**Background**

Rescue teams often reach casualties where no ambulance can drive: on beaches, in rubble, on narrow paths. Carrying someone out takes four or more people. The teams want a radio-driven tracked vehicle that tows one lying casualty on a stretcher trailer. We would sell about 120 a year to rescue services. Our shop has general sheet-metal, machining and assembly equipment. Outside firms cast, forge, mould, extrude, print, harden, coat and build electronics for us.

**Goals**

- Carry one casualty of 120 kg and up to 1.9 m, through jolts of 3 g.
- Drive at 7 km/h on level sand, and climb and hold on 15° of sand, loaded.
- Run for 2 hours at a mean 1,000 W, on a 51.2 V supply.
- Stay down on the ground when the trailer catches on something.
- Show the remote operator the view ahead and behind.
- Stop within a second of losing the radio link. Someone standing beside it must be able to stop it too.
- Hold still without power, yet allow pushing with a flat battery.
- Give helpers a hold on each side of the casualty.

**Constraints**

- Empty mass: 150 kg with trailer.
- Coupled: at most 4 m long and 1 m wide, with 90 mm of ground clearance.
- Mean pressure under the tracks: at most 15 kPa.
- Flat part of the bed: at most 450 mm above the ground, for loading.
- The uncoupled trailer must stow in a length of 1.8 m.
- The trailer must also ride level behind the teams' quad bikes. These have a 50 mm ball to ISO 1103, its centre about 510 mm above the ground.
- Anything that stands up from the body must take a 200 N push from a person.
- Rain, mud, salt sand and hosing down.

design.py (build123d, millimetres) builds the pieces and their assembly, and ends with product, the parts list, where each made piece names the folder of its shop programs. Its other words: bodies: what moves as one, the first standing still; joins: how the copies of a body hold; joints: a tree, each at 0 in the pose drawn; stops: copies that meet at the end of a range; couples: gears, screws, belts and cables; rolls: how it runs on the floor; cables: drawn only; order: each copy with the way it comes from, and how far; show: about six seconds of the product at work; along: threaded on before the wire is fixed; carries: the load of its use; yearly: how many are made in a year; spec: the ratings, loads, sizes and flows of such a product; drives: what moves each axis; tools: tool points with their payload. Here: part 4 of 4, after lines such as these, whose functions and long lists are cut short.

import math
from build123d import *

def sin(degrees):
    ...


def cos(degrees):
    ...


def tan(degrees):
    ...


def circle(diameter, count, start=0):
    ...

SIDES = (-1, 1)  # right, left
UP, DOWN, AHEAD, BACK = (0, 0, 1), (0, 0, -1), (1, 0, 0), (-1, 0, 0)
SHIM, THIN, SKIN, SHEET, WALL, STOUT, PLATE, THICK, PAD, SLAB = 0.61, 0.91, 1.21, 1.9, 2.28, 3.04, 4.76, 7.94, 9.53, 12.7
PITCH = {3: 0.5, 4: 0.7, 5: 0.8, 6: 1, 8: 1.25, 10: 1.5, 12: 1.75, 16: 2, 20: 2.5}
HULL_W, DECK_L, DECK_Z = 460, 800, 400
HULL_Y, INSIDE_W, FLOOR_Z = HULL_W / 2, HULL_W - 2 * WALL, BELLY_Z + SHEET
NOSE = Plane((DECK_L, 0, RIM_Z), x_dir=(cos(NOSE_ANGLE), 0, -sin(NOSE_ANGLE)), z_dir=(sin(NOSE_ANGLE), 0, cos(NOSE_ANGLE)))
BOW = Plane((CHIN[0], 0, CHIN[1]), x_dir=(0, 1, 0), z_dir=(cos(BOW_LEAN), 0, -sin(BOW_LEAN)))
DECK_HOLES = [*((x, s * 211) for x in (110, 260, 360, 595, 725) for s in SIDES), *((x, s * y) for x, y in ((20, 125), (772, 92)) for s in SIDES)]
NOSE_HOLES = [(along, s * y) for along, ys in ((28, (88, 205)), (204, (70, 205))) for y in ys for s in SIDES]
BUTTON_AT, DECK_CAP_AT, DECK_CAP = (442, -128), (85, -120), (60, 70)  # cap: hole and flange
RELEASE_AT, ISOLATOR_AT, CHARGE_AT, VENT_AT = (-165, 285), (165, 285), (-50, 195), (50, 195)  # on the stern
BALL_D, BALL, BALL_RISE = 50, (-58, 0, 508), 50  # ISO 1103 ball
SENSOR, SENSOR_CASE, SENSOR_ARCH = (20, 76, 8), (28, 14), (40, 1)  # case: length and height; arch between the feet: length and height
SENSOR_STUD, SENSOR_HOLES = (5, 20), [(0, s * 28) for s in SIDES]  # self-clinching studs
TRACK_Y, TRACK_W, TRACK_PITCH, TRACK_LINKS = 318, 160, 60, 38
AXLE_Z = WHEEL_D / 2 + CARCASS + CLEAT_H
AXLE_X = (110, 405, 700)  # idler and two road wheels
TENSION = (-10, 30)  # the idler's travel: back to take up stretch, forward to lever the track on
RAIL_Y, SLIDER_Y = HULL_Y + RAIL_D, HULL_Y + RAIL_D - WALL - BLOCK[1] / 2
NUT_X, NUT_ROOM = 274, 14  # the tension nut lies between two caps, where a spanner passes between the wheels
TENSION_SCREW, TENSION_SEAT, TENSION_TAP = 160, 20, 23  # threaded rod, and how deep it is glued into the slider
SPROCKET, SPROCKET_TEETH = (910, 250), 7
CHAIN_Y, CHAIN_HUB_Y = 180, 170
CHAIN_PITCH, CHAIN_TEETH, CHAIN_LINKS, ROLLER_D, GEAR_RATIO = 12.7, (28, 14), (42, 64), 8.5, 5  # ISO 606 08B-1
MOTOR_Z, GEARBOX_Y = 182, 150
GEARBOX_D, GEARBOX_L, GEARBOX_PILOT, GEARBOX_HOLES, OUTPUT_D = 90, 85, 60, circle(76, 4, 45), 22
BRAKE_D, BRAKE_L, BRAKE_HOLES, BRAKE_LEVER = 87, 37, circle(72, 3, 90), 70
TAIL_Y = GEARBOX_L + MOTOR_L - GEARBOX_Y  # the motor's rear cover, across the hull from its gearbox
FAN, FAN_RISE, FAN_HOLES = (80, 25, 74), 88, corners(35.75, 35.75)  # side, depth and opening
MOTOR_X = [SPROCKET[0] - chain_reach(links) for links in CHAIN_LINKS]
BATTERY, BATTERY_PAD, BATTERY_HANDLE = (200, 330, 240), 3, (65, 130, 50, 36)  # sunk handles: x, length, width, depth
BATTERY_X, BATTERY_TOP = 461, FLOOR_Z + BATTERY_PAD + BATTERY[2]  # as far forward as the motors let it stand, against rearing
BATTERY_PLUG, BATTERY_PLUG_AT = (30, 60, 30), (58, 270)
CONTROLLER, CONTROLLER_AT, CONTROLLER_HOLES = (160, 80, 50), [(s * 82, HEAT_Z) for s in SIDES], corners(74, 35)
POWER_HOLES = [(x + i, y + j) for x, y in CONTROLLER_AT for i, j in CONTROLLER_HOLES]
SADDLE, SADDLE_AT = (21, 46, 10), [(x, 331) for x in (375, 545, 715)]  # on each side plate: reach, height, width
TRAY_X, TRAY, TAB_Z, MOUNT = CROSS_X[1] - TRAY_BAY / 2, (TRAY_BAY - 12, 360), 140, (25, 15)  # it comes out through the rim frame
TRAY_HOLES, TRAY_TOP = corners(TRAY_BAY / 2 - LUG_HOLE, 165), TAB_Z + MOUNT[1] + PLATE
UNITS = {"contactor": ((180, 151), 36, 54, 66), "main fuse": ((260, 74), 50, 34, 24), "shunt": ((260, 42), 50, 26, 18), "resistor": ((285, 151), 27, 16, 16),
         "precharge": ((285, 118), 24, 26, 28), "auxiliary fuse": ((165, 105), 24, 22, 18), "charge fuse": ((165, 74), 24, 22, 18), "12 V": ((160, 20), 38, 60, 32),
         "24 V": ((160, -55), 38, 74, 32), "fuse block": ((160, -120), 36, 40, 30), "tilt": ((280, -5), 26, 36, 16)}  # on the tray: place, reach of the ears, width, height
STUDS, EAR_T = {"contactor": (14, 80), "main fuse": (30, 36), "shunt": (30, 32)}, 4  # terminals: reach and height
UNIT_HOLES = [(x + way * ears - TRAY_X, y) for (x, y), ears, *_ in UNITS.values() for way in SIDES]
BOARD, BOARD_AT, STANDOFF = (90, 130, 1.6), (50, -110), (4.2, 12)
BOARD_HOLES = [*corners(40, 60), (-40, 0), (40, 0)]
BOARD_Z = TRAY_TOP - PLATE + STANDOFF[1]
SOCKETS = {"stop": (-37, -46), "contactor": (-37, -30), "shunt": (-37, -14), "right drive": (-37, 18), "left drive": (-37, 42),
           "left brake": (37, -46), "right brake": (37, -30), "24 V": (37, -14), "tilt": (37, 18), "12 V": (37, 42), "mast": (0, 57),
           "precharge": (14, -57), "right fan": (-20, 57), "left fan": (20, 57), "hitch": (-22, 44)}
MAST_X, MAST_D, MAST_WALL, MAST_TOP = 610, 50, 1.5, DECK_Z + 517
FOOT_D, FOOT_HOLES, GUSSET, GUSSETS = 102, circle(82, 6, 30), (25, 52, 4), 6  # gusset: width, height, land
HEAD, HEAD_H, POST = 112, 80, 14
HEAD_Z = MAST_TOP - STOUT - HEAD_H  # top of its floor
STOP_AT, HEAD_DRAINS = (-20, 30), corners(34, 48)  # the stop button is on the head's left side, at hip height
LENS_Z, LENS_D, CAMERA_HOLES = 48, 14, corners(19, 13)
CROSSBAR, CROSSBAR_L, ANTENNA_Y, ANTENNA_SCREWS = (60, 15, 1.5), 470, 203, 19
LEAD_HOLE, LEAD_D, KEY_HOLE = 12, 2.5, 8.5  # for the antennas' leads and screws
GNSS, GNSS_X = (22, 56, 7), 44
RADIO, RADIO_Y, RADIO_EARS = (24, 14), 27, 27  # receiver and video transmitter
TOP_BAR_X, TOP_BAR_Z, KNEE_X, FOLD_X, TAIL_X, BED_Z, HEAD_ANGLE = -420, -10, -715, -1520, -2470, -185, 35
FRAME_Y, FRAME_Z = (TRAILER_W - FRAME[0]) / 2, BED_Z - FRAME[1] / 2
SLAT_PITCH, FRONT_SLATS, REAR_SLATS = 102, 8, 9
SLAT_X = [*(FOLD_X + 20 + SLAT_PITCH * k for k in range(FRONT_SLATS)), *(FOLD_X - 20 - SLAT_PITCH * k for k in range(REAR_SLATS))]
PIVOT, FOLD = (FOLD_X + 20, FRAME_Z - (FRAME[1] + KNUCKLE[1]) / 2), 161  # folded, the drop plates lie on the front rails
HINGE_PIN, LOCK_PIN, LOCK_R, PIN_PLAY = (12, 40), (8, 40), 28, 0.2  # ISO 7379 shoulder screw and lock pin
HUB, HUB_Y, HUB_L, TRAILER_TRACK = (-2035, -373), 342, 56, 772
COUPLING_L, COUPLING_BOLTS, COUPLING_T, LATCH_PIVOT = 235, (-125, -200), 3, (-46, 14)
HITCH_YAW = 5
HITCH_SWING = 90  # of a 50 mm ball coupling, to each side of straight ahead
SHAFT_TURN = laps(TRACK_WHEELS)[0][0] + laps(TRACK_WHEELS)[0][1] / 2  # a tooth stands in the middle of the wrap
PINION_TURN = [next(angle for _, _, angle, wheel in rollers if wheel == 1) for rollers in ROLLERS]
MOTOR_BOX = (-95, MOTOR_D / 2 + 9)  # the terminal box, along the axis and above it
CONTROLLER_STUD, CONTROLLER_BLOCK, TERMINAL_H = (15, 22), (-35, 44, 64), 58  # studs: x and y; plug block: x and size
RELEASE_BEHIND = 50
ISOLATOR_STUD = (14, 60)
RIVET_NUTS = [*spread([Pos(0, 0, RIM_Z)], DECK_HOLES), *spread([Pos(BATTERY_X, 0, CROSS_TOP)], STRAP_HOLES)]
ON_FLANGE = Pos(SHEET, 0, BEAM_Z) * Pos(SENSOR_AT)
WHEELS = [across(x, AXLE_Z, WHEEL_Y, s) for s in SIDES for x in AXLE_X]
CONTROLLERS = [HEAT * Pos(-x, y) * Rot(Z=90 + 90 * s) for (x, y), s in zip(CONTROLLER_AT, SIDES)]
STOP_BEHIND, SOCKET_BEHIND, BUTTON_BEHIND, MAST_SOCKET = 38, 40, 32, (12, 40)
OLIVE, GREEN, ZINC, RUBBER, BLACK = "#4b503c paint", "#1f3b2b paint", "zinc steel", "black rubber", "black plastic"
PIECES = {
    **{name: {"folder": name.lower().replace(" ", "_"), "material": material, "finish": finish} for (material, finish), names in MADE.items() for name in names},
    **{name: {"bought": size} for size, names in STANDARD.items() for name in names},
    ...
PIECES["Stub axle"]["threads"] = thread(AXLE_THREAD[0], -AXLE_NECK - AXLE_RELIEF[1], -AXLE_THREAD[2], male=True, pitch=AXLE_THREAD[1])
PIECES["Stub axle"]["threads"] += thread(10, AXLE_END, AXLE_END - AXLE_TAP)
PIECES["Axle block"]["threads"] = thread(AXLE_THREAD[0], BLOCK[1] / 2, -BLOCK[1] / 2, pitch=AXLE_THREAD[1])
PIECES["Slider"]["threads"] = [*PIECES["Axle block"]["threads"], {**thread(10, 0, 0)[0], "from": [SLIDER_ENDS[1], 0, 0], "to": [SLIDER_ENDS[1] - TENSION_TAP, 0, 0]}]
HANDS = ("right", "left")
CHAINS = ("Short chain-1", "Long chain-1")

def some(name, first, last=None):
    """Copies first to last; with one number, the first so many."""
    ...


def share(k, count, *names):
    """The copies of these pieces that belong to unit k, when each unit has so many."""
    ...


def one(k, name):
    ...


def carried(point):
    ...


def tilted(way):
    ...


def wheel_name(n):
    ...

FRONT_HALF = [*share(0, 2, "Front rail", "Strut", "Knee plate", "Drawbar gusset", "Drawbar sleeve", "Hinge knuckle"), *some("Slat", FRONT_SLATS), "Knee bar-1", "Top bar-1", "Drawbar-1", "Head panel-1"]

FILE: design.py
REAR_HALF = [*share(0, 2, "Rear rail", "Hinge leaf", "Inner leaf", "Drop plate", "Spindle", "Mudguard"), *some("Slat", FRONT_SLATS + 1, len(SLAT_X)), "Tail bar-1", "Axle tube-1", *share(0, 4, "Leaf shim", "Mudguard skirt")]
BODIES = {"hull": ["Belly pan-1"],
          "trailer": [*FRONT_HALF, "Coupling-1", *share(0, 4, "Handle eye", "Handle bolt", "Handle nut"),
                      *share(0, 2, "Frame plug", "Top bar plug", "Hinge washer", "Hinge bolt", "Hinge nut", "Handle", "Coupling bolt", "Coupling nut")],
          "rear half": [*REAR_HALF, *some("Wheel bearing inner", 13, 16), *share(0, 4, "Flap screw", "Flap nut"), *share(0, 2, "Tail plug", "Hub spacer", "Hub washer", "Hub nut", "Mud flap", "Flap strip")],
          "latch": ["Coupling latch-1"]}
LOCK_TRAVEL = LOCK_PIN[1] + 15
JOINTS = [{"name": "hitch", "type": "ball", "on": "hull", "moves": "trailer", "at": BALL, "axis": UP,
           "range": {"tilt": [-25, 25], "lean": [-20, 20], "turn": [-HITCH_SWING - HITCH_YAW, HITCH_SWING - HITCH_YAW]}},
          {"name": "latch", "type": "hinge", "on": "trailer", "moves": "latch", "at": carried((LATCH_PIVOT[0], 0, LATCH_PIVOT[1])), "axis": tilted((0, 1, 0)), "range": [0, 25],
           "holds_by": ["Coupling-1", "Coupling latch-1"]},
          # The load closes the rails' ends on each other. To fold, the trailer is uncoupled and laid on its back; the lock pins go in both open and folded
          {"name": "fold", "type": "hinge", "on": "trailer", "moves": "rear half", "at": carried((PIVOT[0], 0, PIVOT[1])), "axis": tilted((0, -1, 0)), "range": [0, FOLD],
           "after": {f"{hand} lock": LOCK_TRAVEL for hand in HANDS}, "holds_by": ["Lock pin-1", "Hinge leaf-1"]}]
COUPLES, JOINS = [], []
STOPS = [{"joint": "fold", "at": 0, "between": ["Rear rail-1", "Front rail-1"]}, {"joint": "fold", "at": FOLD, "between": ["Drop plate-1", "Front rail-1"]}]


def join(how, copies, *others):
    JOINS.extend([copy, other, how] for copy in copies for other in others)


def axle(name, on, point, axis=(0, 1, 0)):
    JOINTS.append({"name": name, "type": "hinge", "on": on, "moves": name, "at": point, "axis": axis})

for k, (side, hand) in enumerate(zip(SIDES, HANDS)):
    sprocket, pinion, rotor, slider, nut, wheel, lock = (f"{hand} {name}" for name in ("sprocket", "pinion", "rotor", "tensioner", "tension nut", "trailer wheel", "lock"))
    BODIES[sprocket] = [*share(k, 1, "Drive shaft", "Shaft spacer", "Chain wheel key", "Sprocket key", "Sprocket plate", "Chain wheel"),
                        *share(k, 2, "Shaft bearing inner", "Sprocket drum", "End washer", "Lock washer", "End screw")]
    BODIES[pinion] = share(k, 1, "Gearbox output", "Pinion key", "Pinion", "Pinion washer", "Pinion screw")
    BODIES[rotor] = share(k, 1, "Motor rotor", "Gearbox input", "Brake disc")
    BODIES[slider] = [*share(k, 1, "Slider", "Tension screw"), *share(3 * k, 1, "Stub axle", "Bearing spacer", "Wheel spacer", "Guard washer", "Guard bolt"), *share(3 * k, 2, "Wheel bearing inner")]
    BODIES[nut], BODIES[lock] = share(k, 1, "Tension nut"), share(k, 1, "Lock pin")
    BODIES[wheel] = [*share(k, 1, "Trailer rim", "Trailer tyre", "Dust cap"), *share(6 + k, 2, "Wheel bearing outer")]
    axle(sprocket, "hull", (SPROCKET[0], side * TRACK_Y, SPROCKET[1]))
    axle(pinion, "hull", (MOTOR_X[k], side * CHAIN_Y, MOTOR_Z))
    axle(rotor, "hull", (MOTOR_X[k], 0, MOTOR_Z))
    axle(nut, "hull", (NUT_X, side * SLIDER_Y, AXLE_Z), AHEAD)
    axle(wheel, "rear half", carried((HUB[0], side * TRAILER_TRACK / 2, HUB[1])), tilted((0, 1, 0)))
    JOINTS.append({"name": slider, "type": "slide", "on": "hull", "moves": slider, "at": (AXLE_X[0], side * SLIDER_Y, AXLE_Z), "axis": AHEAD, "range": TENSION,
                   "holds_by": [one(3 * k, "Stub axle"), one(k, "Idler rail")]})
    JOINTS.append({"name": lock, "type": "slide", "on": "trailer", "moves": lock, "at": carried((PIVOT[0] + LOCK_R, side * FRAME_Y, PIVOT[1])), "axis": tilted((0, side, 0)),
                   "range": [0, LOCK_TRAVEL], "comes_out": True})
    STOPS += [{"joint": slider, "at": end, "between": [one(3 * k, "Stub axle"), one(k, "Idler rail")]} for end in TENSION]
    STOPS.append({"joint": lock, "at": 0, "between": share(k, 1, "Lock pin", "Hinge leaf")})
    COUPLES += [{"follows": pinion, "drive": sprocket, "between": share(k, 1, "Pinion", "Chain wheel"), "belt": CHAINS[k]},
                {"follows": rotor, "drive": pinion, "ratio": GEAR_RATIO, "between": share(k, 1, "Gearbox input", "Gearbox output"), "unit": True},
                {"follows": slider, "drive": nut, "ratio": -PITCH[10] / 360, "between": share(k, 1, "Tension screw", "Tension nut")}]
    for n in range(3 * k, 3 * k + 3):
        BODIES[wheel_name(n)] = [*share(n, 2, "Wheel half", "Wheel tyre", "Wheel bearing outer"), *share(n, 3, "Wheel bolt", "Wheel nut", "Wheel washer"), *share(n + len(WHEELS), 3, "Wheel washer")]
        axle(wheel_name(n), "hull" if n % 3 else slider, (AXLE_X[n % 3], side * TRACK_Y, AXLE_Z))
        COUPLES.append({"follows": wheel_name(n), "drive": sprocket, "between": [one(2 * n, "Wheel tyre"), one(k, "Sprocket plate")], "belt": one(k, "Track")})
        for half in (2 * n, 2 * n + 1):
            join("glue", share(half, 1, "Wheel tyre"), one(half, "Wheel half"))
            join("press", share(half, 1, "Wheel bearing outer"), one(half, "Wheel half"))
    join("press", [*share(6 + k, 2, "Wheel bearing outer"), one(k, "Dust cap")], one(k, "Trailer rim"))
    join("press", [*share(k, 2, "Shaft bearing outer"), one(k, "Shaft seal")], one(k, "Bearing housing"))
    join("press", [*share(k, 2, "Shaft bearing inner"), *share(k, 1, "Chain wheel key", "Sprocket key")], one(k, "Drive shaft"))
    join("snap", share(k, 1, "Circlip"), one(k, "Bearing housing"))
    join("press", share(k, 1, "Pinion key"), one(k, "Gearbox output"))
    join("glue", share(k, 1, "Strap pad"), "Battery strap-1")
    join("glue", share(k, len(SADDLE_AT), "Cable saddle"), one(k, "Side plate"))
    join("press", share(k, 1, "Crossbar plug"), "Crossbar-1")
    join("press", share(k, 1, "Top bar plug"), "Top bar-1")
    join("press", share(k, 1, "Frame plug"), "Knee bar-1")
    join("press", share(k, 1, "Tail plug"), one(k, "Rear rail"))
    for n, rail in enumerate(share(k, 1, "Idler rail", "Wheel rail"), 2 * k):
        join("glue", share(n, 1, "Rail plug"), rail)
        join("weld", share(n, 1, "Rail cap"), rail)
    # All welds are MIG fillets: unbroken on the tub's seams and round the tubes' ends, stitched on head panel and mudguards, dressed flush on the sleeves
    join("weld", ["Belly pan-1", *some("Cross member", 3), *share(k, 1, "Jack stop", "Bearing doubler", "Wheel rail", "Idler rail", "Beam end"), *share(k, 2, "Rail cap", "Ledge")], one(k, "Side plate"))
    join("weld", share(k, 2, "Axle block"), one(k, "Wheel rail"))
    join("weld", share(k + 4, 2, "Lug"), one(k, "Cross member"))
    join("weld", share(k + 12, 1, "Lug"), one(k, "Motor bracket"))
    join("weld", ["Tie tube-1"], one(k, "Bearing doubler"))
    join("weld", [*some("Slat", FRONT_SLATS), "Knee bar-1", *share(k, 1, "Strut", "Knee plate", "Hinge knuckle")], one(k, "Front rail"))
    join("weld", share(k, 2, "Handle eye"), one(k, "Handle"))
    join("weld", ["Top bar-1", "Knee bar-1", "Head panel-1", one(k, "Knee plate")], one(k, "Strut"))
    join("weld", [*some("Slat", FRONT_SLATS + 1, len(SLAT_X)), "Tail bar-1", *share(k, 2, "Leaf shim"), one(k, "Drop plate"), one(2 * k, "Mudguard skirt")], one(k, "Rear rail"))
    for leaf, shim in zip(share(k, 1, "Hinge leaf", "Inner leaf"), share(k, 2, "Leaf shim")):
        join("weld", [leaf], shim)
    join("weld", share(k, 2, "Mudguard skirt"), one(k, "Mudguard"))
join("weld", [*some("Cross member", 3), *share(0, 2, "Motor bed", "Jack stop", "Bearing doubler")], "Belly pan-1")
join("weld", some("Battery stop", 2), "Cross member-2", "Cross member-3")
join("weld", some("Motor bed", 2), "Cross member-3")
join("weld", some("Lug", 8), "Rim frame-1")
join("weld", some("Beam end", 2), "Hitch beam-1")
join("weld", some("Hitch cheek", 2), "Hitch plate-1")
join("weld", ["Mast foot-1", "Head floor-1", *some("Mast gusset", 2 * GUSSETS)], "Mast tube-1")
join("weld", some("Mast gusset", GUSSETS), "Mast foot-1")
join("weld", [*share(1, GUSSETS, "Mast gusset"), *some("Head post", 4)], "Head floor-1")
join("weld", ["Crossbar-1"], "Head lid-1")
join("weld", ["Drawbar-1", "Head panel-1"], "Top bar-1")
join("weld", ["Head panel-1"], "Knee bar-1")
join("weld", some("Drawbar sleeve", 2), "Drawbar-1")
join("weld", some("Drawbar gusset", 2), "Drawbar-1", "Top bar-1")
join("weld", share(0, 2, "Drop plate", "Spindle"), "Axle tube-1")
join("glue", ["Deck gasket-1", "Nose gasket-1"], "Rim frame-1")
join("glue", ["Battery pad-1"], "Belly pan-1")
join("glue", ["GNSS antenna-1"], "Head lid-1")
join("press", some("Standoff", len(BOARD_HOLES)), "Tray-1")
join("press", some("Sensor stud", len(SENSOR_HOLES)), "Hitch beam-1")
join("snap", ["Mast grommet-1"], "Head floor-1")
join("snap", [*some("Crossbar grommet", 2), *some("Key hole plug", 4)], "Crossbar-1")
join("snap", ["Deck cap-1"], "Deck-1")
RIM_NUTS, FLOOR_NUTS = some("Rivet nut", len(DECK_HOLES)), some("Rivet nut", len(DECK_HOLES) + 1, len(RIVET_NUTS))
join("crimp", RIM_NUTS + some("Nose rivet nut", len(NOSE_HOLES)), "Rim frame-1")
for k, copy in enumerate(FLOOR_NUTS):
    join("crimp", [copy], one(k, "Battery stop"))


def put(copies, way=UP, travel=100, **more):
    return {"put": [copies] if isinstance(copies, str) else copies, "from": list(way), "travel": travel, **more}


def led(copies, *path):
    """Pieces that come round a corner; the path runs from their place outward."""
    return {"put": [copies] if isinstance(copies, str) else copies, "path": [list(Vector(way) * travel) for way, travel in path]}


def group(name, steps, way=UP, travel=100, **more):
    return [{"group": name, "steps": steps}, put(f"@{name}", way, travel, **more)]


def each_side(steps):
    """The steps that a function gives for (k, outward, inward), first on the right and then on the left."""
    return [step for k, side in enumerate(SIDES) for step in steps(k, (0, side, 0), (0, -side, 0))]


def bearing(n, kind="Wheel"):
    return share(n, 1, f"{kind} bearing inner", f"{kind} bearing outer")


def tub_side(k, out, inward):
    rails = [[put(one(k, "Idler rail")), put(one(2 * k, "Rail cap"), AHEAD)], [put(one(k, "Wheel rail")), put(share(k, 2, "Axle block"), inward), put(one(2 * k + 1, "Rail cap"), BACK)]]
    return [put(one(k, "Side plate"), out), put(one(k, "Jack stop"), UP, 20), put(share(k, 2, "Ledge"), inward, 20),
            *group(f"{HANDS[k]} idler rail", rails[0], out), *group(f"{HANDS[k]} wheel rail", rails[1], out)]


def drive_shaft(k, out, inward):
    key_way = (cos(SHAFT_TURN), 0, sin(SHAFT_TURN))
    steps = [put(one(k, "Bearing housing")), put(bearing(2 * k + 1, "Shaft"), inward), put(one(k, "Drive shaft"), out, 120),
             put(one(k, "Shaft spacer"), inward), put(bearing(2 * k, "Shaft"), inward, 60), put(one(k, "Circlip"), inward, 40), put(one(k, "Shaft seal"), out, 100),
             led(one(k, "Chain wheel key"), (key_way, 6), (inward, 40)), put(one(k, "Sprocket key"), key_way, 20), put(one(k, "Housing O-ring"), inward, 80)]
    return [*group(f"{HANDS[k]} drive shaft", steps, out), put(share(k, 4, "Housing washer"), out, 10), put(share(k, 4, "Housing screw"), out, 30),
            *(led(copy, (inward, 40), (BACK, 130), (UP, 300)) for copy in (one(k, "Chain wheel"), *share(2 * k, 1, "End washer", "Lock washer", "End screw")))]


def gearmotor(k, out, inward):
    bracket = [put(one(k, "Motor bracket")), put(one(k + 12, "Lug"), out, 20), put(one(k, "Jack screw"), BACK, 40)]
    steps = [put(share(k, 1, "Motor", "Motor rotor")), put(one(k, "Motor saddle"), inward, 40), put(share(k, 2, "Saddle screw"), inward, 25),
             put(share(k, 1, "Brake", "Brake disc"), inward, 60), put(share(k, 3, "Brake screw"), inward, 60),
             put(share(k, 1, "Gearbox", "Gearbox input", "Gearbox output"), out, 40), put(share(k, 4, "Motor screw"), out, 25),
             *group(f"{HANDS[k]} bracket", bracket, out, 70), put(share(k, 4, "Gearbox screw"), out, 25), put(one(k, "Fan"), UP, 90), put(share(k, 4, "Fan screw"), inward, 35),
             put(one(k, "Pinion key"), (cos(PINION_TURN[k]), 0, sin(PINION_TURN[k])), 10),
             put(one(k, "Pinion"), out, 30), put(one(k, "Pinion washer"), out, 10), put(one(k, "Pinion screw"), out, 20)]
    return [*group(f"{HANDS[k]} gearmotor", steps, UP, 300), put(share(k, 4, "Bracket washer"), UP, 300), put(share(k, 4, "Bracket bolt"), UP, 300), {"put": [CHAINS[k]], "in_place": "threaded"}]


def road_wheel(n, out, inward):
    halves = [group(f"wheel half {half + 1}", [put(one(half, "Wheel half")), put(one(half, "Wheel tyre"), waist, 50), put(bearing(half), face, 20)], out)
              for half, waist, face in ((2 * n, out, inward), (2 * n + 1, inward, out))]
    return [*halves[0], put(one(n, "Bearing spacer"), out), *halves[1], put(share(n, 3, "Wheel washer"), out, 50), put(share(n, 3, "Wheel bolt"), out, 60),
            put(share(n + len(WHEELS), 3, "Wheel washer"), inward, 50), put(share(n, 3, "Wheel nut"), inward, 50)]


def running_gear(k, out, inward):
    slider = [put(one(k, "Slider")), put(one(k, "Tension screw"), AHEAD, TENSION_TAP)]
    steps = [put(one(k, "Tension washer"), out, 30), put(one(k, "Tension nut"), out, 30), *group(f"{HANDS[k]} slider", slider, BACK, NUT_X),
             put(one(2 * k, "Rail plug"), BACK, 20), put(one(2 * k + 1, "Rail plug"), AHEAD, 20), put(share(k, 3, "Stub axle"), out, 30)]
    for n in range(3 * k, 3 * k + 3):
        steps += group(wheel_name(n), road_wheel(n, out, inward), out, 110)
    return [*steps, put(share(k, 3, "Wheel spacer"), out, 20), put(one(2 * k, "Sprocket drum"), out), put(one(k, "Sprocket plate"), out), put(one(2 * k + 1, "Sprocket drum"), out),
            put(one(2 * k + 1, "End washer"), out, 20), put(one(2 * k + 1, "Lock washer"), out, 20), put(one(2 * k + 1, "End screw"), out, 30),
            {"put": [one(k, "Track")], "in_place": "wound"},  # an endless band, levered over the wheels with the idler forward
            put(one(k, "Wheel guard"), out, 30), put(share(k, 3, "Guard washer"), out, 10), put(share(k, 3, "Guard bolt"), out, 30)]


def hull_bolts(first, last, way):
    return [put(some("Hull washer", first, last), way, 10), put(some("Hull bolt", first, last), way, 20)]


def trailer_side(k, out, inward):
    out, inward, back = tilted(out), tilted(inward), tilted(BACK)
    wheel = [put(share(k, 1, "Trailer rim", "Trailer tyre")), put(bearing(12 + 2 * k), inward, 20), put(one(k, "Hub spacer"), out, 60), put(bearing(13 + 2 * k), out, 30)]
    return [put(one(k, "Hinge washer"), out, 10), put(one(k, "Hinge bolt"), out, 70), put(one(k, "Hinge nut"), inward, 20), put(one(k, "Lock pin"), out, LOCK_TRAVEL),
            *group(f"{HANDS[k]} handle", [put(one(k, "Handle")), put(share(k, 2, "Handle eye"), tilted(DOWN))], out, 30), put(share(k, 2, "Handle bolt"), out, 80),
            put(share(k, 2, "Handle nut"), inward, 20), put(share(k, 1, "Frame plug", "Top bar plug"), out, 20), put(one(k, "Tail plug"), back, 20),
            put(one(k, "Mud flap"), back, 20), put(one(k, "Flap strip"), back, 20), put(share(k, 2, "Flap screw"), back, 20), put(share(k, 2, "Flap nut"), tilted(AHEAD), 15),
            *group(f"{HANDS[k]} trailer wheel", wheel, out, 120), put(one(k, "Hub washer"), out, 30), put(one(k, "Hub nut"), out, 30), put(one(k, "Dust cap"), out, 30)]


def head_face(k, way):
    steps = [put(one(k, "Head face")), put(one(k, "Camera"), [-v for v in way], 10), put(share(k, 4, "Camera screw"), way, 10)]
    return [*group(("front face", "rear face")[k], steps, way, 30), put(share(k, 4, "Face screw"), way, 10)]


TRAILER_UP, TRAILER_DOWN = tilted(UP), tilted(DOWN)
RADIAL = [(x, y, 0) for x, y in circle(2, GUSSETS)]
MAST_STEPS = [put("Mast tube-1"), put("Mast foot-1", DOWN), put("Head floor-1"), *(put(one(n, "Mast gusset"), RADIAL[n % GUSSETS], 40) for n in range(2 * GUSSETS)), put(some("Head post", 4))]
CROSSBAR_STEPS = [put("Crossbar-1"), put("Head lid-1"), put("Rod antenna-1"), put("Command antenna-1"), put(some("Antenna screw", 4), DOWN, 25), put("GNSS antenna-1"),
                  put([*some("Crossbar grommet", 2), *some("Key hole plug", 4)], DOWN, 10), *each_side(lambda k, out, _: [put(one(k, "Crossbar plug"), out, 20)])]
STOP_STEPS = [put("Stop panel-1"), put("Stop button-1", (0, 1, 0), 45), put("Panel nut-7", (0, -1, 0), 45)]
# The head's faces, sides and lid are bedded on sealant, which also fills the seams round lenses and crossbar; its floor has drains
DECK_STEPS = [put("Deck-1"), put(["Power button-1", "Mast socket-1", "Deck cap-1"], UP, 50), put(some("Panel nut", 4, 5), DOWN, 50), put(["Deck stiffener-1", "Mast doubler-1"], DOWN),
              put(some("Deck washer", 6), UP, 10), put([*some("Deck screw", len(DECK_HOLES) + 1, len(DECK_HOLES) + 4), *some("Doubler screw", 2)], UP, 20),
              put(some("Stiffener nut", 4), DOWN, 25), put("Mast gasket-1"), *group("mast", MAST_STEPS),
              *(led(copy, (UP, 60), ((x, y, 0), 2)) for n, (x, y) in enumerate(FOOT_HOLES) for copy in (one(n + 6, "Deck washer"), one(n, "Mast screw"))),
              put("Mast grommet-1", UP, 10), put(["Video transmitter-1", "Receiver-1"]), put(some("Radio screw", 4), UP, 10), *head_face(0, AHEAD), *head_face(1, BACK),
              put("Head side-1", (0, -1, 0), 20), *group("stop panel", STOP_STEPS, (0, 1, 0), 50), *each_side(lambda k, out, _: [put(share(k, 2, "Side screw"), out, 12)]),
              *group("crossbar", CROSSBAR_STEPS), put(some("Lid screw", 4), UP, 12)]
POWER_STEPS = [put("Heat plate-1"), put(some("Motor controller", 2), -BOW.z_dir), put(some("Power unit screw", len(POWER_HOLES)), -BOW.z_dir, 15)]
TRAY_STEPS = [put("Tray-1"), put(some("Standoff", len(BOARD_HOLES)), DOWN, 15),
              put(share(0, 1, "Control board", "Contactor", "Main fuse", "Shunt", "Precharge resistor", "Precharge relay", "Charge fuse", "Auxiliary fuse", "Converter 24 V", "Converter 12 V",
                        "Fuse block", "Tilt sensor")),
              put([*some("Board screw", len(BOARD_HOLES)), *some("Tray unit screw", len(UNIT_HOLES))], UP, 10)]
BEAM_STEPS = [put("Hitch beam-1"), *each_side(lambda k, out, _: [put(one(k, "Beam end"), out)]), put(some("Sensor stud", len(SENSOR_HOLES)), DOWN, 25)]
BALL_STEPS = [put("Hitch tube-1"), put("Tow ball-1"), put("Ball washer-1", DOWN, 36), put("Ball nut-1", DOWN, 36)]
FRONT_STEPS = [put(some("Slat", FRONT_SLATS)), *each_side(lambda k, out, _: [put(one(k, "Front rail"), tilted(out))]),
               put(["Knee bar-1", *some("Hinge knuckle", 2)], TRAILER_DOWN), put(some("Strut", 2), tilted(AHEAD)), put(some("Knee plate", 2), TRAILER_UP),
               put("Top bar-1", tilted(AHEAD)), put("Drawbar-1", tilted(AHEAD)),
               put(some("Drawbar sleeve", 2), tilted((0, 1, 0)), 50), put(some("Drawbar gusset", 2), TRAILER_UP), put("Head panel-1", TRAILER_DOWN)]
REAR_STEPS = [put([*some("Slat", FRONT_SLATS + 1, len(SLAT_X)), "Tail bar-1"]), *each_side(lambda k, out, _: [put(one(k, "Rear rail"), tilted(out))]),
              put(some("Leaf shim", 4), TRAILER_DOWN), put(share(0, 2, "Hinge leaf", "Inner leaf"), TRAILER_DOWN), put("Axle tube-1", TRAILER_DOWN),
              *each_side(lambda k, out, _: [put(copy, tilted(out), 150) for copy in (one(k, "Drop plate"), one(k, "Spindle"), one(2 * k, "Mudguard skirt"), one(k, "Mudguard"), one(2 * k + 1, "Mudguard skirt"))])]
TRAILER_STEPS = [*group("front half", FRONT_STEPS), *group("rear half", REAR_STEPS, tilted(BACK), 120), *each_side(trailer_side),
                 put(["Coupling-1", "Coupling latch-1"], TRAILER_UP), put(some("Coupling bolt", 2), tilted((0, -1, 0)), 70), put(some("Coupling nut", 2), tilted((0, 1, 0)), 25)]
RIM_STEPS = [put("Rim frame-1"), put(some("Lug", 8), DOWN), put(RIM_NUTS, UP, 30), put(some("Nose rivet nut", len(NOSE_HOLES)), NOSE.z_dir, 30)]
# The hitch plate is bedded on sealant and bolts up metal to metal
TRACTOR_STEPS = [put("Belly pan-1"), put(some("Cross member", 3), UP, 300), put([*share(0, 2, "Motor bed", "Battery stop"), *some("Lug", 9, 12)], UP, 300),
         *each_side(lambda k, out, _: [put(one(k, "Bearing doubler"), out, 30)]), put("Tie tube-1"), *group("hitch beam", BEAM_STEPS, AHEAD), *each_side(tub_side), put(FLOOR_NUTS, UP, 30),
         *each_side(lambda k, _, inward: [put(share(k, len(SADDLE_AT), "Cable saddle"), inward, 20)]), *each_side(drive_shaft),
         *group("power plate", POWER_STEPS, UP, 200), *hull_bolts(13, 15, BOW.z_dir), *each_side(gearmotor), *each_side(running_gear),
         led("Hitch sensor-1", (UP, 20), (AHEAD, 30), (UP, 200)), led(some("Sensor nut", len(SENSOR_HOLES)), (UP, 15), (AHEAD, 30), (UP, 200)),
         *each_side(lambda k, out, _: hull_bolts(9 + 2 * k, 10 + 2 * k, out)),
         put(["Release lever-1", "Charge socket-1", "Vent-1"], BACK, 60), put(some("Panel nut", 3), AHEAD, 52), led("Isolator-1", (AHEAD, 80), (UP, 150)), put("Panel nut-6", BACK, 40),
         *group("hitch bracket", [put("Hitch plate-1"), put(some("Hitch cheek", 2), BACK)], BACK), put(some("Hitch washer", 4), BACK, 10), put(some("Hitch bolt", 4), BACK, 35),
         led(some("Hitch nut", 4), (AHEAD, 45), (UP, 170)),
         *group("tow ball", BALL_STEPS), *each_side(lambda k, out, inward: [put(share(k + 2, 2, "Hitch bolt"), out, 35), put(share(k + 2, 2, "Hitch nut"), inward, 20)]),
         put(some("Rubber mount", 4), UP, 20), *group("tray", TRAY_STEPS, UP, 280), put(some("Tray screw", 4), UP, 15),
         put("Battery pad-1", UP, 300), put("Battery-1", UP, 300),
         *group("strap", [put("Battery strap-1"), put(some("Strap pad", 2), DOWN, 190)], UP, 260), put(some("Strap screw", 2), UP, 20),
         *group("rim", RIM_STEPS, UP, 150), *each_side(lambda k, out, _: hull_bolts(1 + 4 * k, 4 + 4 * k, out)),
         put("Deck gasket-1"), put("Nose gasket-1", NOSE.z_dir), put("Nose plate-1", NOSE.z_dir), put(some("Hull washer", 16, 23), NOSE.z_dir, 10),
         put(some("Nose bolt", len(NOSE_HOLES)), NOSE.z_dir, 25), *group("deck", DECK_STEPS), put(some("Deck screw", len(DECK_HOLES)), UP, 20)]
ORDER = [*TRAILER_STEPS, *group("tractor", TRACTOR_STEPS, DOWN, 60, aside={"Coupling latch-1": tilted((-4, 0, 0))})]


def cable(d, finish, *path, start=(0, 0, 0)):
    """Straight runs between the points of the path, with bends of more than three diameters' radius."""
    points = [Vector(start) + Vector(p) for p in path]
    ways = [(b - a).normalized() for a, b in zip(points, points[1:])]
    through = [(points[0], ways[0])]
    for point, a, b in zip(points[1:], ways, ways[1:]):
        lead = 3.25 * d * tan(a.get_angle(b) / 2)
        through += [(point - a * lead, a), (point + b * lead, b)]
    return {"d": d, "finish": finish, "through": [["hull", list(p), list(way)] for p, way in [*through, (points[-1], ways[-1])]]}


def overhead(d, finish, first, height, last, *via, start=(0, 0, 0)):
    """Up from one terminal, along at that height, and down to the other."""
    return cable(d, finish, first, *((x, y, height) for x, y, *_ in (first, *via, last)), last, start=start)


def socket(name):
    return TRAY_X + BOARD_AT[0] + SOCKETS[name][0], BOARD_AT[1] + SOCKETS[name][1], BOARD_Z + BOARD[2]


def from_board(d, name, height, *path):
    return cable(d, GREY, socket(name), (*socket(name)[:2], height), *((*p, height)[:3] for p in path))


def unit(name, x=0, y=0, z=None):
    """A point on top of one of the tray's units, or over it at the height z."""
    (u, v), _, _, height = UNITS[name]
    return u + x, v + y, z or TRAY_TOP + height


def stud(name, way, y=0, down=0):
    """On top of its rear (-1) or front (1) terminal, or so far down its side."""
    return *unit(name, way * STUDS[name][0], y)[:2], TRAY_TOP + STUDS[name][1] - down


def pole(side):
    return BATTERY_X - BATTERY[0] / 2 - BATTERY_PLUG[0], BATTERY_PLUG_AT[0] + 16 * side, BATTERY_PLUG_AT[1]


def terminal(k, x, up, lead):
    """The last two points of a cable that comes square onto a controller's terminal."""
    return [tuple((CONTROLLERS[k] * Pos(x, -SIDES[k] * up, TERMINAL_H + out)).position) for out in (lead, 0)]


def along_wall(lane, side, start, end):
    return [(x, side * WALL_Y, LANES[lane]) for x in (start, end)]


RED, GREY, ORANGE = "red rubber", "grey rubber", "orange rubber"
WALL_Y, LANES = INSIDE_W / 2 - 10, {"plus": 347, "minus": 338, "drive": 330.5, "brake": 325, "fan": 320.5, "release": 315.5}  # each kind runs through the saddles at its own height
ISOLATOR_X, ISOLATOR_Z = SHEET + ISOLATOR_STUD[1], ISOLATOR_AT[1]
ISOLATOR_IN, ISOLATOR_OUT = ISOLATOR_AT[0] + ISOLATOR_STUD[0], ISOLATOR_AT[0] - ISOLATOR_STUD[0]
FUSE_OUT, CONTACTOR_IN = stud("main fuse", -1), stud("contactor", -1)
BOX_Y, BOX_Z, BRAKE_Y = -(GEARBOX_Y - GEARBOX_L + MOTOR_BOX[0]), MOTOR_Z + MOTOR_BOX[1], TAIL_Y + BRAKE_L / 2
BLOCK_X, BLOCK_Y, DROP_X = CONTROLLER_BLOCK[0], CONTROLLER_AT[1][0] + CONTROLLER_BLOCK[0], 845
LOW_Z, STUD_SIDE_Z, SHUNT_SIDE_Z, MAST_PLUG_Z = TRAY_TOP + 52, stud("contactor", 1)[2] - 5, stud("shunt", 1)[2] - 6, DECK_Z - MAST_SOCKET[1] + 7
HEAD_AT, UP_MAST = (MAST_X, 0, HEAD_Z), DECK_Z + MAST_SOCKET[0] - HEAD_Z
STOP_BRANCH, RELEASE_SWITCH = tuple(Vector(socket("stop")) - (0, 4, 0)), (RELEASE_BEHIND, RELEASE_AT[0], RELEASE_AT[1] - 6)
SENSOR_LEAD = (ON_FLANGE * Pos(SENSOR[0] / 2, 0, SENSOR[2])).position

# Supply rails
#   51.2 V traction: battery (150 A), its plug, main fuse, isolator, contactor, both controllers; back through the shunt.
#       25 mm2 to the contactor, 16 mm2 to each controller (51 A rated, 102 A peak in the motor; each is set to draw 70 A at most).
#       The precharge relay puts its resistor across the contactor for 3 s before that closes; otherwise both are open and the controllers draw nothing.
#   51.2 V auxiliary, 5 A: from behind the isolator through its 10 A fuse to the fuse block, which the power button enables, and on to both converters.
#   58.4 V charge, 20 A: socket, 25 A fuse, battery; back through the shunt.
#   24 V 5 A: converter, control board, both fans (0.15 A each); and through the stop button to both brakes (0.8 A each), the coils of contactor
#       and precharge relay (0.25 A) and both controllers' logic (0.1 A each).
#   12 V 3 A: converter, control board, mast socket; receiver, video transmitter and cameras (0.8 A).
#   5 V and 3.3 V: made on the control board for its processor, the shunt's amplifier, and the tilt and hitch sensors, which both report on its CAN bus.
# Each motor: its own controller, by a lead of 3 x 10 mm2; its Hall sensors and thermistor: the same controller, by a six-core cable.
# Each controller: the board's CAN bus and 24 V. Each brake, the contactor and the relay: a low-side switch on the board, which opens 0.3 s after the link is lost.
#   Downhill the board lowers the top speed evenly with the slope, to 3 km/h at 15 degrees, so that the brakes still stop it within a second.
# The stop button opens the feed of all four coils and of the controllers' logic: the drives are cut off and the springs close the brakes.
# Without power, the release lever frees both brakes by Bowden cables, and the vehicle can be pushed.
#   Its switch lies in series with the stop button, on a branch of that lead, so the vehicle can't be driven while its brakes are freed by hand.
# The trailer pulls high on the tractor. The hitch sensor reads its rearing moment, and the board holds the tracks' mean forward torque where that moment is
#   PULL_SHARE of what lifts the nose on the present slope. If the gyro shows the nose rising under load, the torque falls; at REARING_STOP the drives
#   stop and the brakes close until the stick is centred. Speed ramps at 1 m/s2. Skid turns, where the tracks pull against each other, have the full torque.
#   In reverse a blocked trailer lifts the tail instead: if the gyro shows that while the hitch is pushed, the drives stop in the same way at REARING_STOP.
# At 1 kW about 200 W is lost inside. The controllers' share goes through the heat plate into the bow; the fans blow along the motors' fins and stir
#   the air against the hull's 1.6 m2, which then sheds 15 W/K: 13 K over the outside. The thermistors cut the torque back in a longer pull at full power.
# Red and black cables are single cores; grey and orange ones hold all the cores of their unit, both supply leads among them.
# Each plug on the control board is coded to fit only its own socket.
CABLES = [
    *(cable(10, finish, pole(s), (*stud(name, 1)[:2], BATTERY_PLUG_AT[1]), stud(name, 1)) for s, name, finish in ((1, "main fuse", RED), (-1, "shunt", RUBBER))),  # battery to fuse and shunt
    cable(10, RED, FUSE_OUT, (*FUSE_OUT[:2], ISOLATOR_Z), (FUSE_OUT[0], ISOLATOR_IN, ISOLATOR_Z), (ISOLATOR_X, ISOLATOR_IN, ISOLATOR_Z)),  # fuse to isolator
    cable(10, RED, (ISOLATOR_X, ISOLATOR_OUT, ISOLATOR_Z), (*CONTACTOR_IN[:2], ISOLATOR_Z), CONTACTOR_IN),  # isolator to contactor
    *(cable(8, finish, first, (*first[:2], LANES[lane]), *along_wall(lane, s, first[0], turn), (turn, last[0][1], LANES[lane]), *last)  # contactor and shunt to the controllers
      for k, s in enumerate(SIDES) for lane, finish, first, turn, last in (("plus", RED, stud("contactor", 1, 4.5 * s), 800, terminal(k, *CONTROLLER_STUD, 28)),
                                                                          ("minus", RUBBER, stud("shunt", -1, 4.5 * s), 785, terminal(k, CONTROLLER_STUD[0], -CONTROLLER_STUD[1], 34)))),
    cable(3, RED, stud("contactor", -1, -9, 5), unit("contactor", -14, -39, STUD_SIDE_Z), unit("precharge", -9, -6, STUD_SIDE_Z), unit("precharge", -9, -6)),  # precharge: relay, then resistor
    overhead(3, RED, unit("precharge", 9, 6), LOW_Z, unit("resistor", 9)),
    cable(3, RED, unit("resistor", -9), unit("resistor", -9, 0, STUD_SIDE_Z), unit("contactor", 23, 0, STUD_SIDE_Z)),
    cable(4, RED, (SOCKET_BEHIND, CHARGE_AT[0] + 4, CHARGE_AT[1]), (70, CHARGE_AT[0] + 4, CHARGE_AT[1]), unit("charge fuse", -95, 0, LOW_Z),  # charge socket to its fuse
          unit("charge fuse", -12, 0, LOW_Z), unit("charge fuse", -12)),
    cable(4, RED, unit("charge fuse", 12), *(unit("charge fuse", x, y, LOW_Z) for x, y in ((12, 0), (43, 0), (43, 28))), unit("main fuse", 30, 28, LOW_Z), stud("main fuse", 1, 9, 6)),  # and on to the battery
    cable(4, RUBBER, (SOCKET_BEHIND, CHARGE_AT[0] - 4, CHARGE_AT[1]), (85, CHARGE_AT[0] - 4, CHARGE_AT[1]),  # charge socket to shunt
          *(unit("shunt", x, y, SHUNT_SIDE_Z) for x, y in ((-175, 14), (-62, 14), (-39, 0)))),
    cable(15, ORANGE, *terminal(0, BLOCK_X, 0, 20)[::-1], (MOTOR_X[0] + 10, -BLOCK_Y, BOX_Z + 4), (MOTOR_X[0] + 10, BOX_Y - 25, BOX_Z + 4)),  # motor leads
    cable(15, ORANGE, *terminal(1, BLOCK_X, 0, 25)[::-1], *((x, BLOCK_Y, BOX_Z + 29) for x in (DROP_X, MOTOR_X[1] + 10)), (MOTOR_X[1] + 10, 25 - BOX_Y, BOX_Z + 2)),
    *(cable(6, GREY, *terminal(k, BLOCK_X - 15, 24, 22)[::-1], (DROP_X, s * 12, 300 + 4 * s), (x - 14, -s * BOX_Y, 300 + 4 * s), (x - 14, -s * BOX_Y, BOX_Z + 13))  # Hall sensors
      for k, (x, s) in enumerate(zip(MOTOR_X, SIDES))),
    cable(4, RED, *(unit("contactor", x, y, STUD_SIDE_Z) for x, y in ((-23, 0), (-45, 0), (-45, -46))), unit("auxiliary fuse", -12, 0, LOW_Z - 7), unit("auxiliary fuse", -12)),  # auxiliary feed
    overhead(4, RED, unit("auxiliary fuse", 12), LOW_Z + 10, unit("fuse block", 17, 8)),
    cable(4, RUBBER, stud("shunt", -1, -9, 6), unit("shunt", -30, -30, SHUNT_SIDE_Z), unit("shunt", -48, -30, LOW_Z + 10),
          *(unit("fuse block", x, -8, LOW_Z + 10) for x in (52, 17)), unit("fuse block", 17, -8)),
    cable(4, GREY, (BUTTON_AT[0] - 10, BUTTON_AT[1], DECK_Z - BUTTON_BEHIND + 4), unit("fuse block", -20, -8, MAST_PLUG_Z), unit("fuse block", -20, -8)),  # power button to fuse block
    overhead(4, GREY, unit("fuse block", -4, 8), LOW_Z, unit("24 V", -4, -15)),  # fuse block to converters
    overhead(4, GREY, unit("fuse block", -18, 8), LOW_Z, unit("12 V", -18, -10)),
    overhead(4, GREY, unit("24 V", 24, -15), 236, socket("24 V"), (300, -84)),  # converters to board
    overhead(4, GREY, unit("12 V", 24, -10), 244, socket("12 V"), (316, -28)),
    overhead(4, GREY, unit("tilt", 16), LOW_Z, socket("tilt")),  # tilt sensor
    from_board(4, "hitch", SENSOR_LEAD.Z, SENSOR_LEAD + (30, 0, 0), SENSOR_LEAD),  # hitch sensor
    from_board(4, "contactor", 262, (208, socket("contactor")[1]), *(unit("contactor", x, -20, 262) for x in (28, 0)), unit("contactor", 0, -20)),
    from_board(4, "shunt", 254, (270, -100), unit("shunt", z=254), unit("shunt")),
    from_board(3, "precharge", 228, (346, socket("precharge")[1]), *(unit("precharge", x, -6, 228) for x in (61, 9)), unit("precharge", 9, -6)),
    *(from_board(5, f"{hand} drive", LANES["drive"], *along_wall("drive", s, 262 - 7 * s, 770), (770, s * 62), (DROP_X, s * 62, 306), *terminal(k, BLOCK_X + 15, 24, 22))
      for k, (hand, s) in enumerate(zip(HANDS, SIDES))),
    *(from_board(4, f"{hand} brake", LANES["brake"], *along_wall("brake", -s, 335 + 7 * s, x + 22), (x + 22, -s * BRAKE_Y), (x + 22, -s * BRAKE_Y, MOTOR_Z + 37.5))
      for hand, x, s in zip(HANDS, MOTOR_X, SIDES)),
    *(from_board(3, f"{hand} fan", LANES["fan"], *along_wall("fan", s, 285 + 12 * s, x - 20), (x - 20, s * (GEARBOX_Y - 12)), (x - 20, s * (GEARBOX_Y - 12), MOTOR_Z + FAN_RISE + FAN[0] / 2))
      for hand, x, s in zip(HANDS, MOTOR_X, SIDES)),

    *(cable(5, RUBBER, (RELEASE_BEHIND, RELEASE_AT[0] - 4 * s, RELEASE_AT[1]), (80, RELEASE_AT[0] - 4 * s, RELEASE_AT[1]), (110, RELEASE_AT[0] - 4 * s, LANES["release"]),  # Bowden cables to the brakes
            *along_wall("release", -s, 125, x), (x, -s * BRAKE_Y, LANES["release"]), (x, -s * BRAKE_Y, MOTOR_Z + BRAKE_LEVER)) for x, s in zip(MOTOR_X, SIDES)),
    from_board(7, "mast", MAST_PLUG_Z, (400, 0), (500, 90), (560, 0), (MAST_X - 10, 0)),  # the loops let the deck lift until the plug is reached
    from_board(4, "stop", MAST_PLUG_Z - 7, (330, -156), (400, -60, MAST_PLUG_Z), (MAST_X, -60, MAST_PLUG_Z), (MAST_X, -10, MAST_PLUG_Z)),
    cable(4, GREY, STOP_BRANCH, (*STOP_BRANCH[:2], RELEASE_SWITCH[2]), (80, *RELEASE_SWITCH[1:]), RELEASE_SWITCH),  # stop socket to the release lever's switch
    *(overhead(4, GREY, (0, s * 3, UP_MAST), 32, (0, s * 31, RADIO[1]), start=HEAD_AT) for s in SIDES),  # up the mast to transmitter, receiver and stop button
    cable(3, GREY, (-6, 0, UP_MAST), (-6, 0, 8), (STOP_AT[0], 0, STOP_AT[1]), (STOP_AT[0], HEAD / 2 + SHEET - STOP_BEHIND, STOP_AT[1]), start=HEAD_AT),
    *(cable(LEAD_D, RUBBER, (12, s * RADIO_Y, RADIO[1]), (12, s * RADIO_Y, 42), (0, s * RADIO_Y, 54), (0, s * RADIO_Y, 76.5), (0, s * ANTENNA_Y, 71), (0, s * ANTENNA_Y, HEAD_H), start=HEAD_AT) for s in SIDES),  # antennas
    *(cable(2.5, GREY, (way * 40, -10, LENS_Z), (way * 18, -10, LENS_Z), (way * 18, -20, 28), (way * 18, -20, RADIO[1]), start=HEAD_AT) for way in SIDES),  # cameras
    cable(2, RUBBER, (GNSS_X, 20, HEAD_H + STOUT), (GNSS_X, 20, 71), (GNSS_X, 35, 71), (GNSS_X, 35, 35), (17, 35, 35), (17, 35, RADIO[1]), start=HEAD_AT),
]


def drive(right, left, swing, seconds):
    return {"move": {"right sprocket": 360 * right, "left sprocket": 360 * left, "roll": (right + left) / 2 * SPROCKET_TEETH * TRACK_PITCH, "hitch.turn": swing}, "seconds": seconds}


product = {
    "name": "Tracked casualty evacuation vehicle with stretcher trailer",
    "yearly": 120,
    "pieces": PIECES,
    "bodies": BODIES,
    "joins": JOINS,
    "joints": JOINTS,
    "stops": STOPS,
    "couples": COUPLES,
    # 6.4 Nm at 3300 rpm through 10:1 at 94%; seven teeth of 60 mm then give 8.3 km/h
    "drives": [{"joint": f"{hand} sprocket", "by": share(k, 1, "Motor", "Motor rotor"), "rated": 60, "peak": 120, "speed": 1980, "brake": True} for k, hand in enumerate(HANDS)],
    "tools": [{"on": "Slat-5", "at": carried((SLAT_X[4], 0, BED_Z)), "payload_kg": 120}],
    "carries": [{"on": some("Slat", 14), "newtons": 1200}],
    "rolls": {"along": AHEAD, "wheels": [[f"{hand} trailer wheel", one(k, "Trailer tyre")] for k, hand in enumerate(HANDS)]},
    "cables": CABLES,
    "order": ORDER,
    "show": [drive(2, 2, 0, 2.5), drive(3.5, 2.5, -35, 1.5), drive(4.5, 4.5, 0, 1.5),
             {"move": {"latch": 25}, "seconds": 0.5}, {"move": {"latch": 0}, "seconds": 0.5}],
    "spec": {"grams": 150000, "volts": 51.2, "watts": 1000, "run_hours": 2},
}
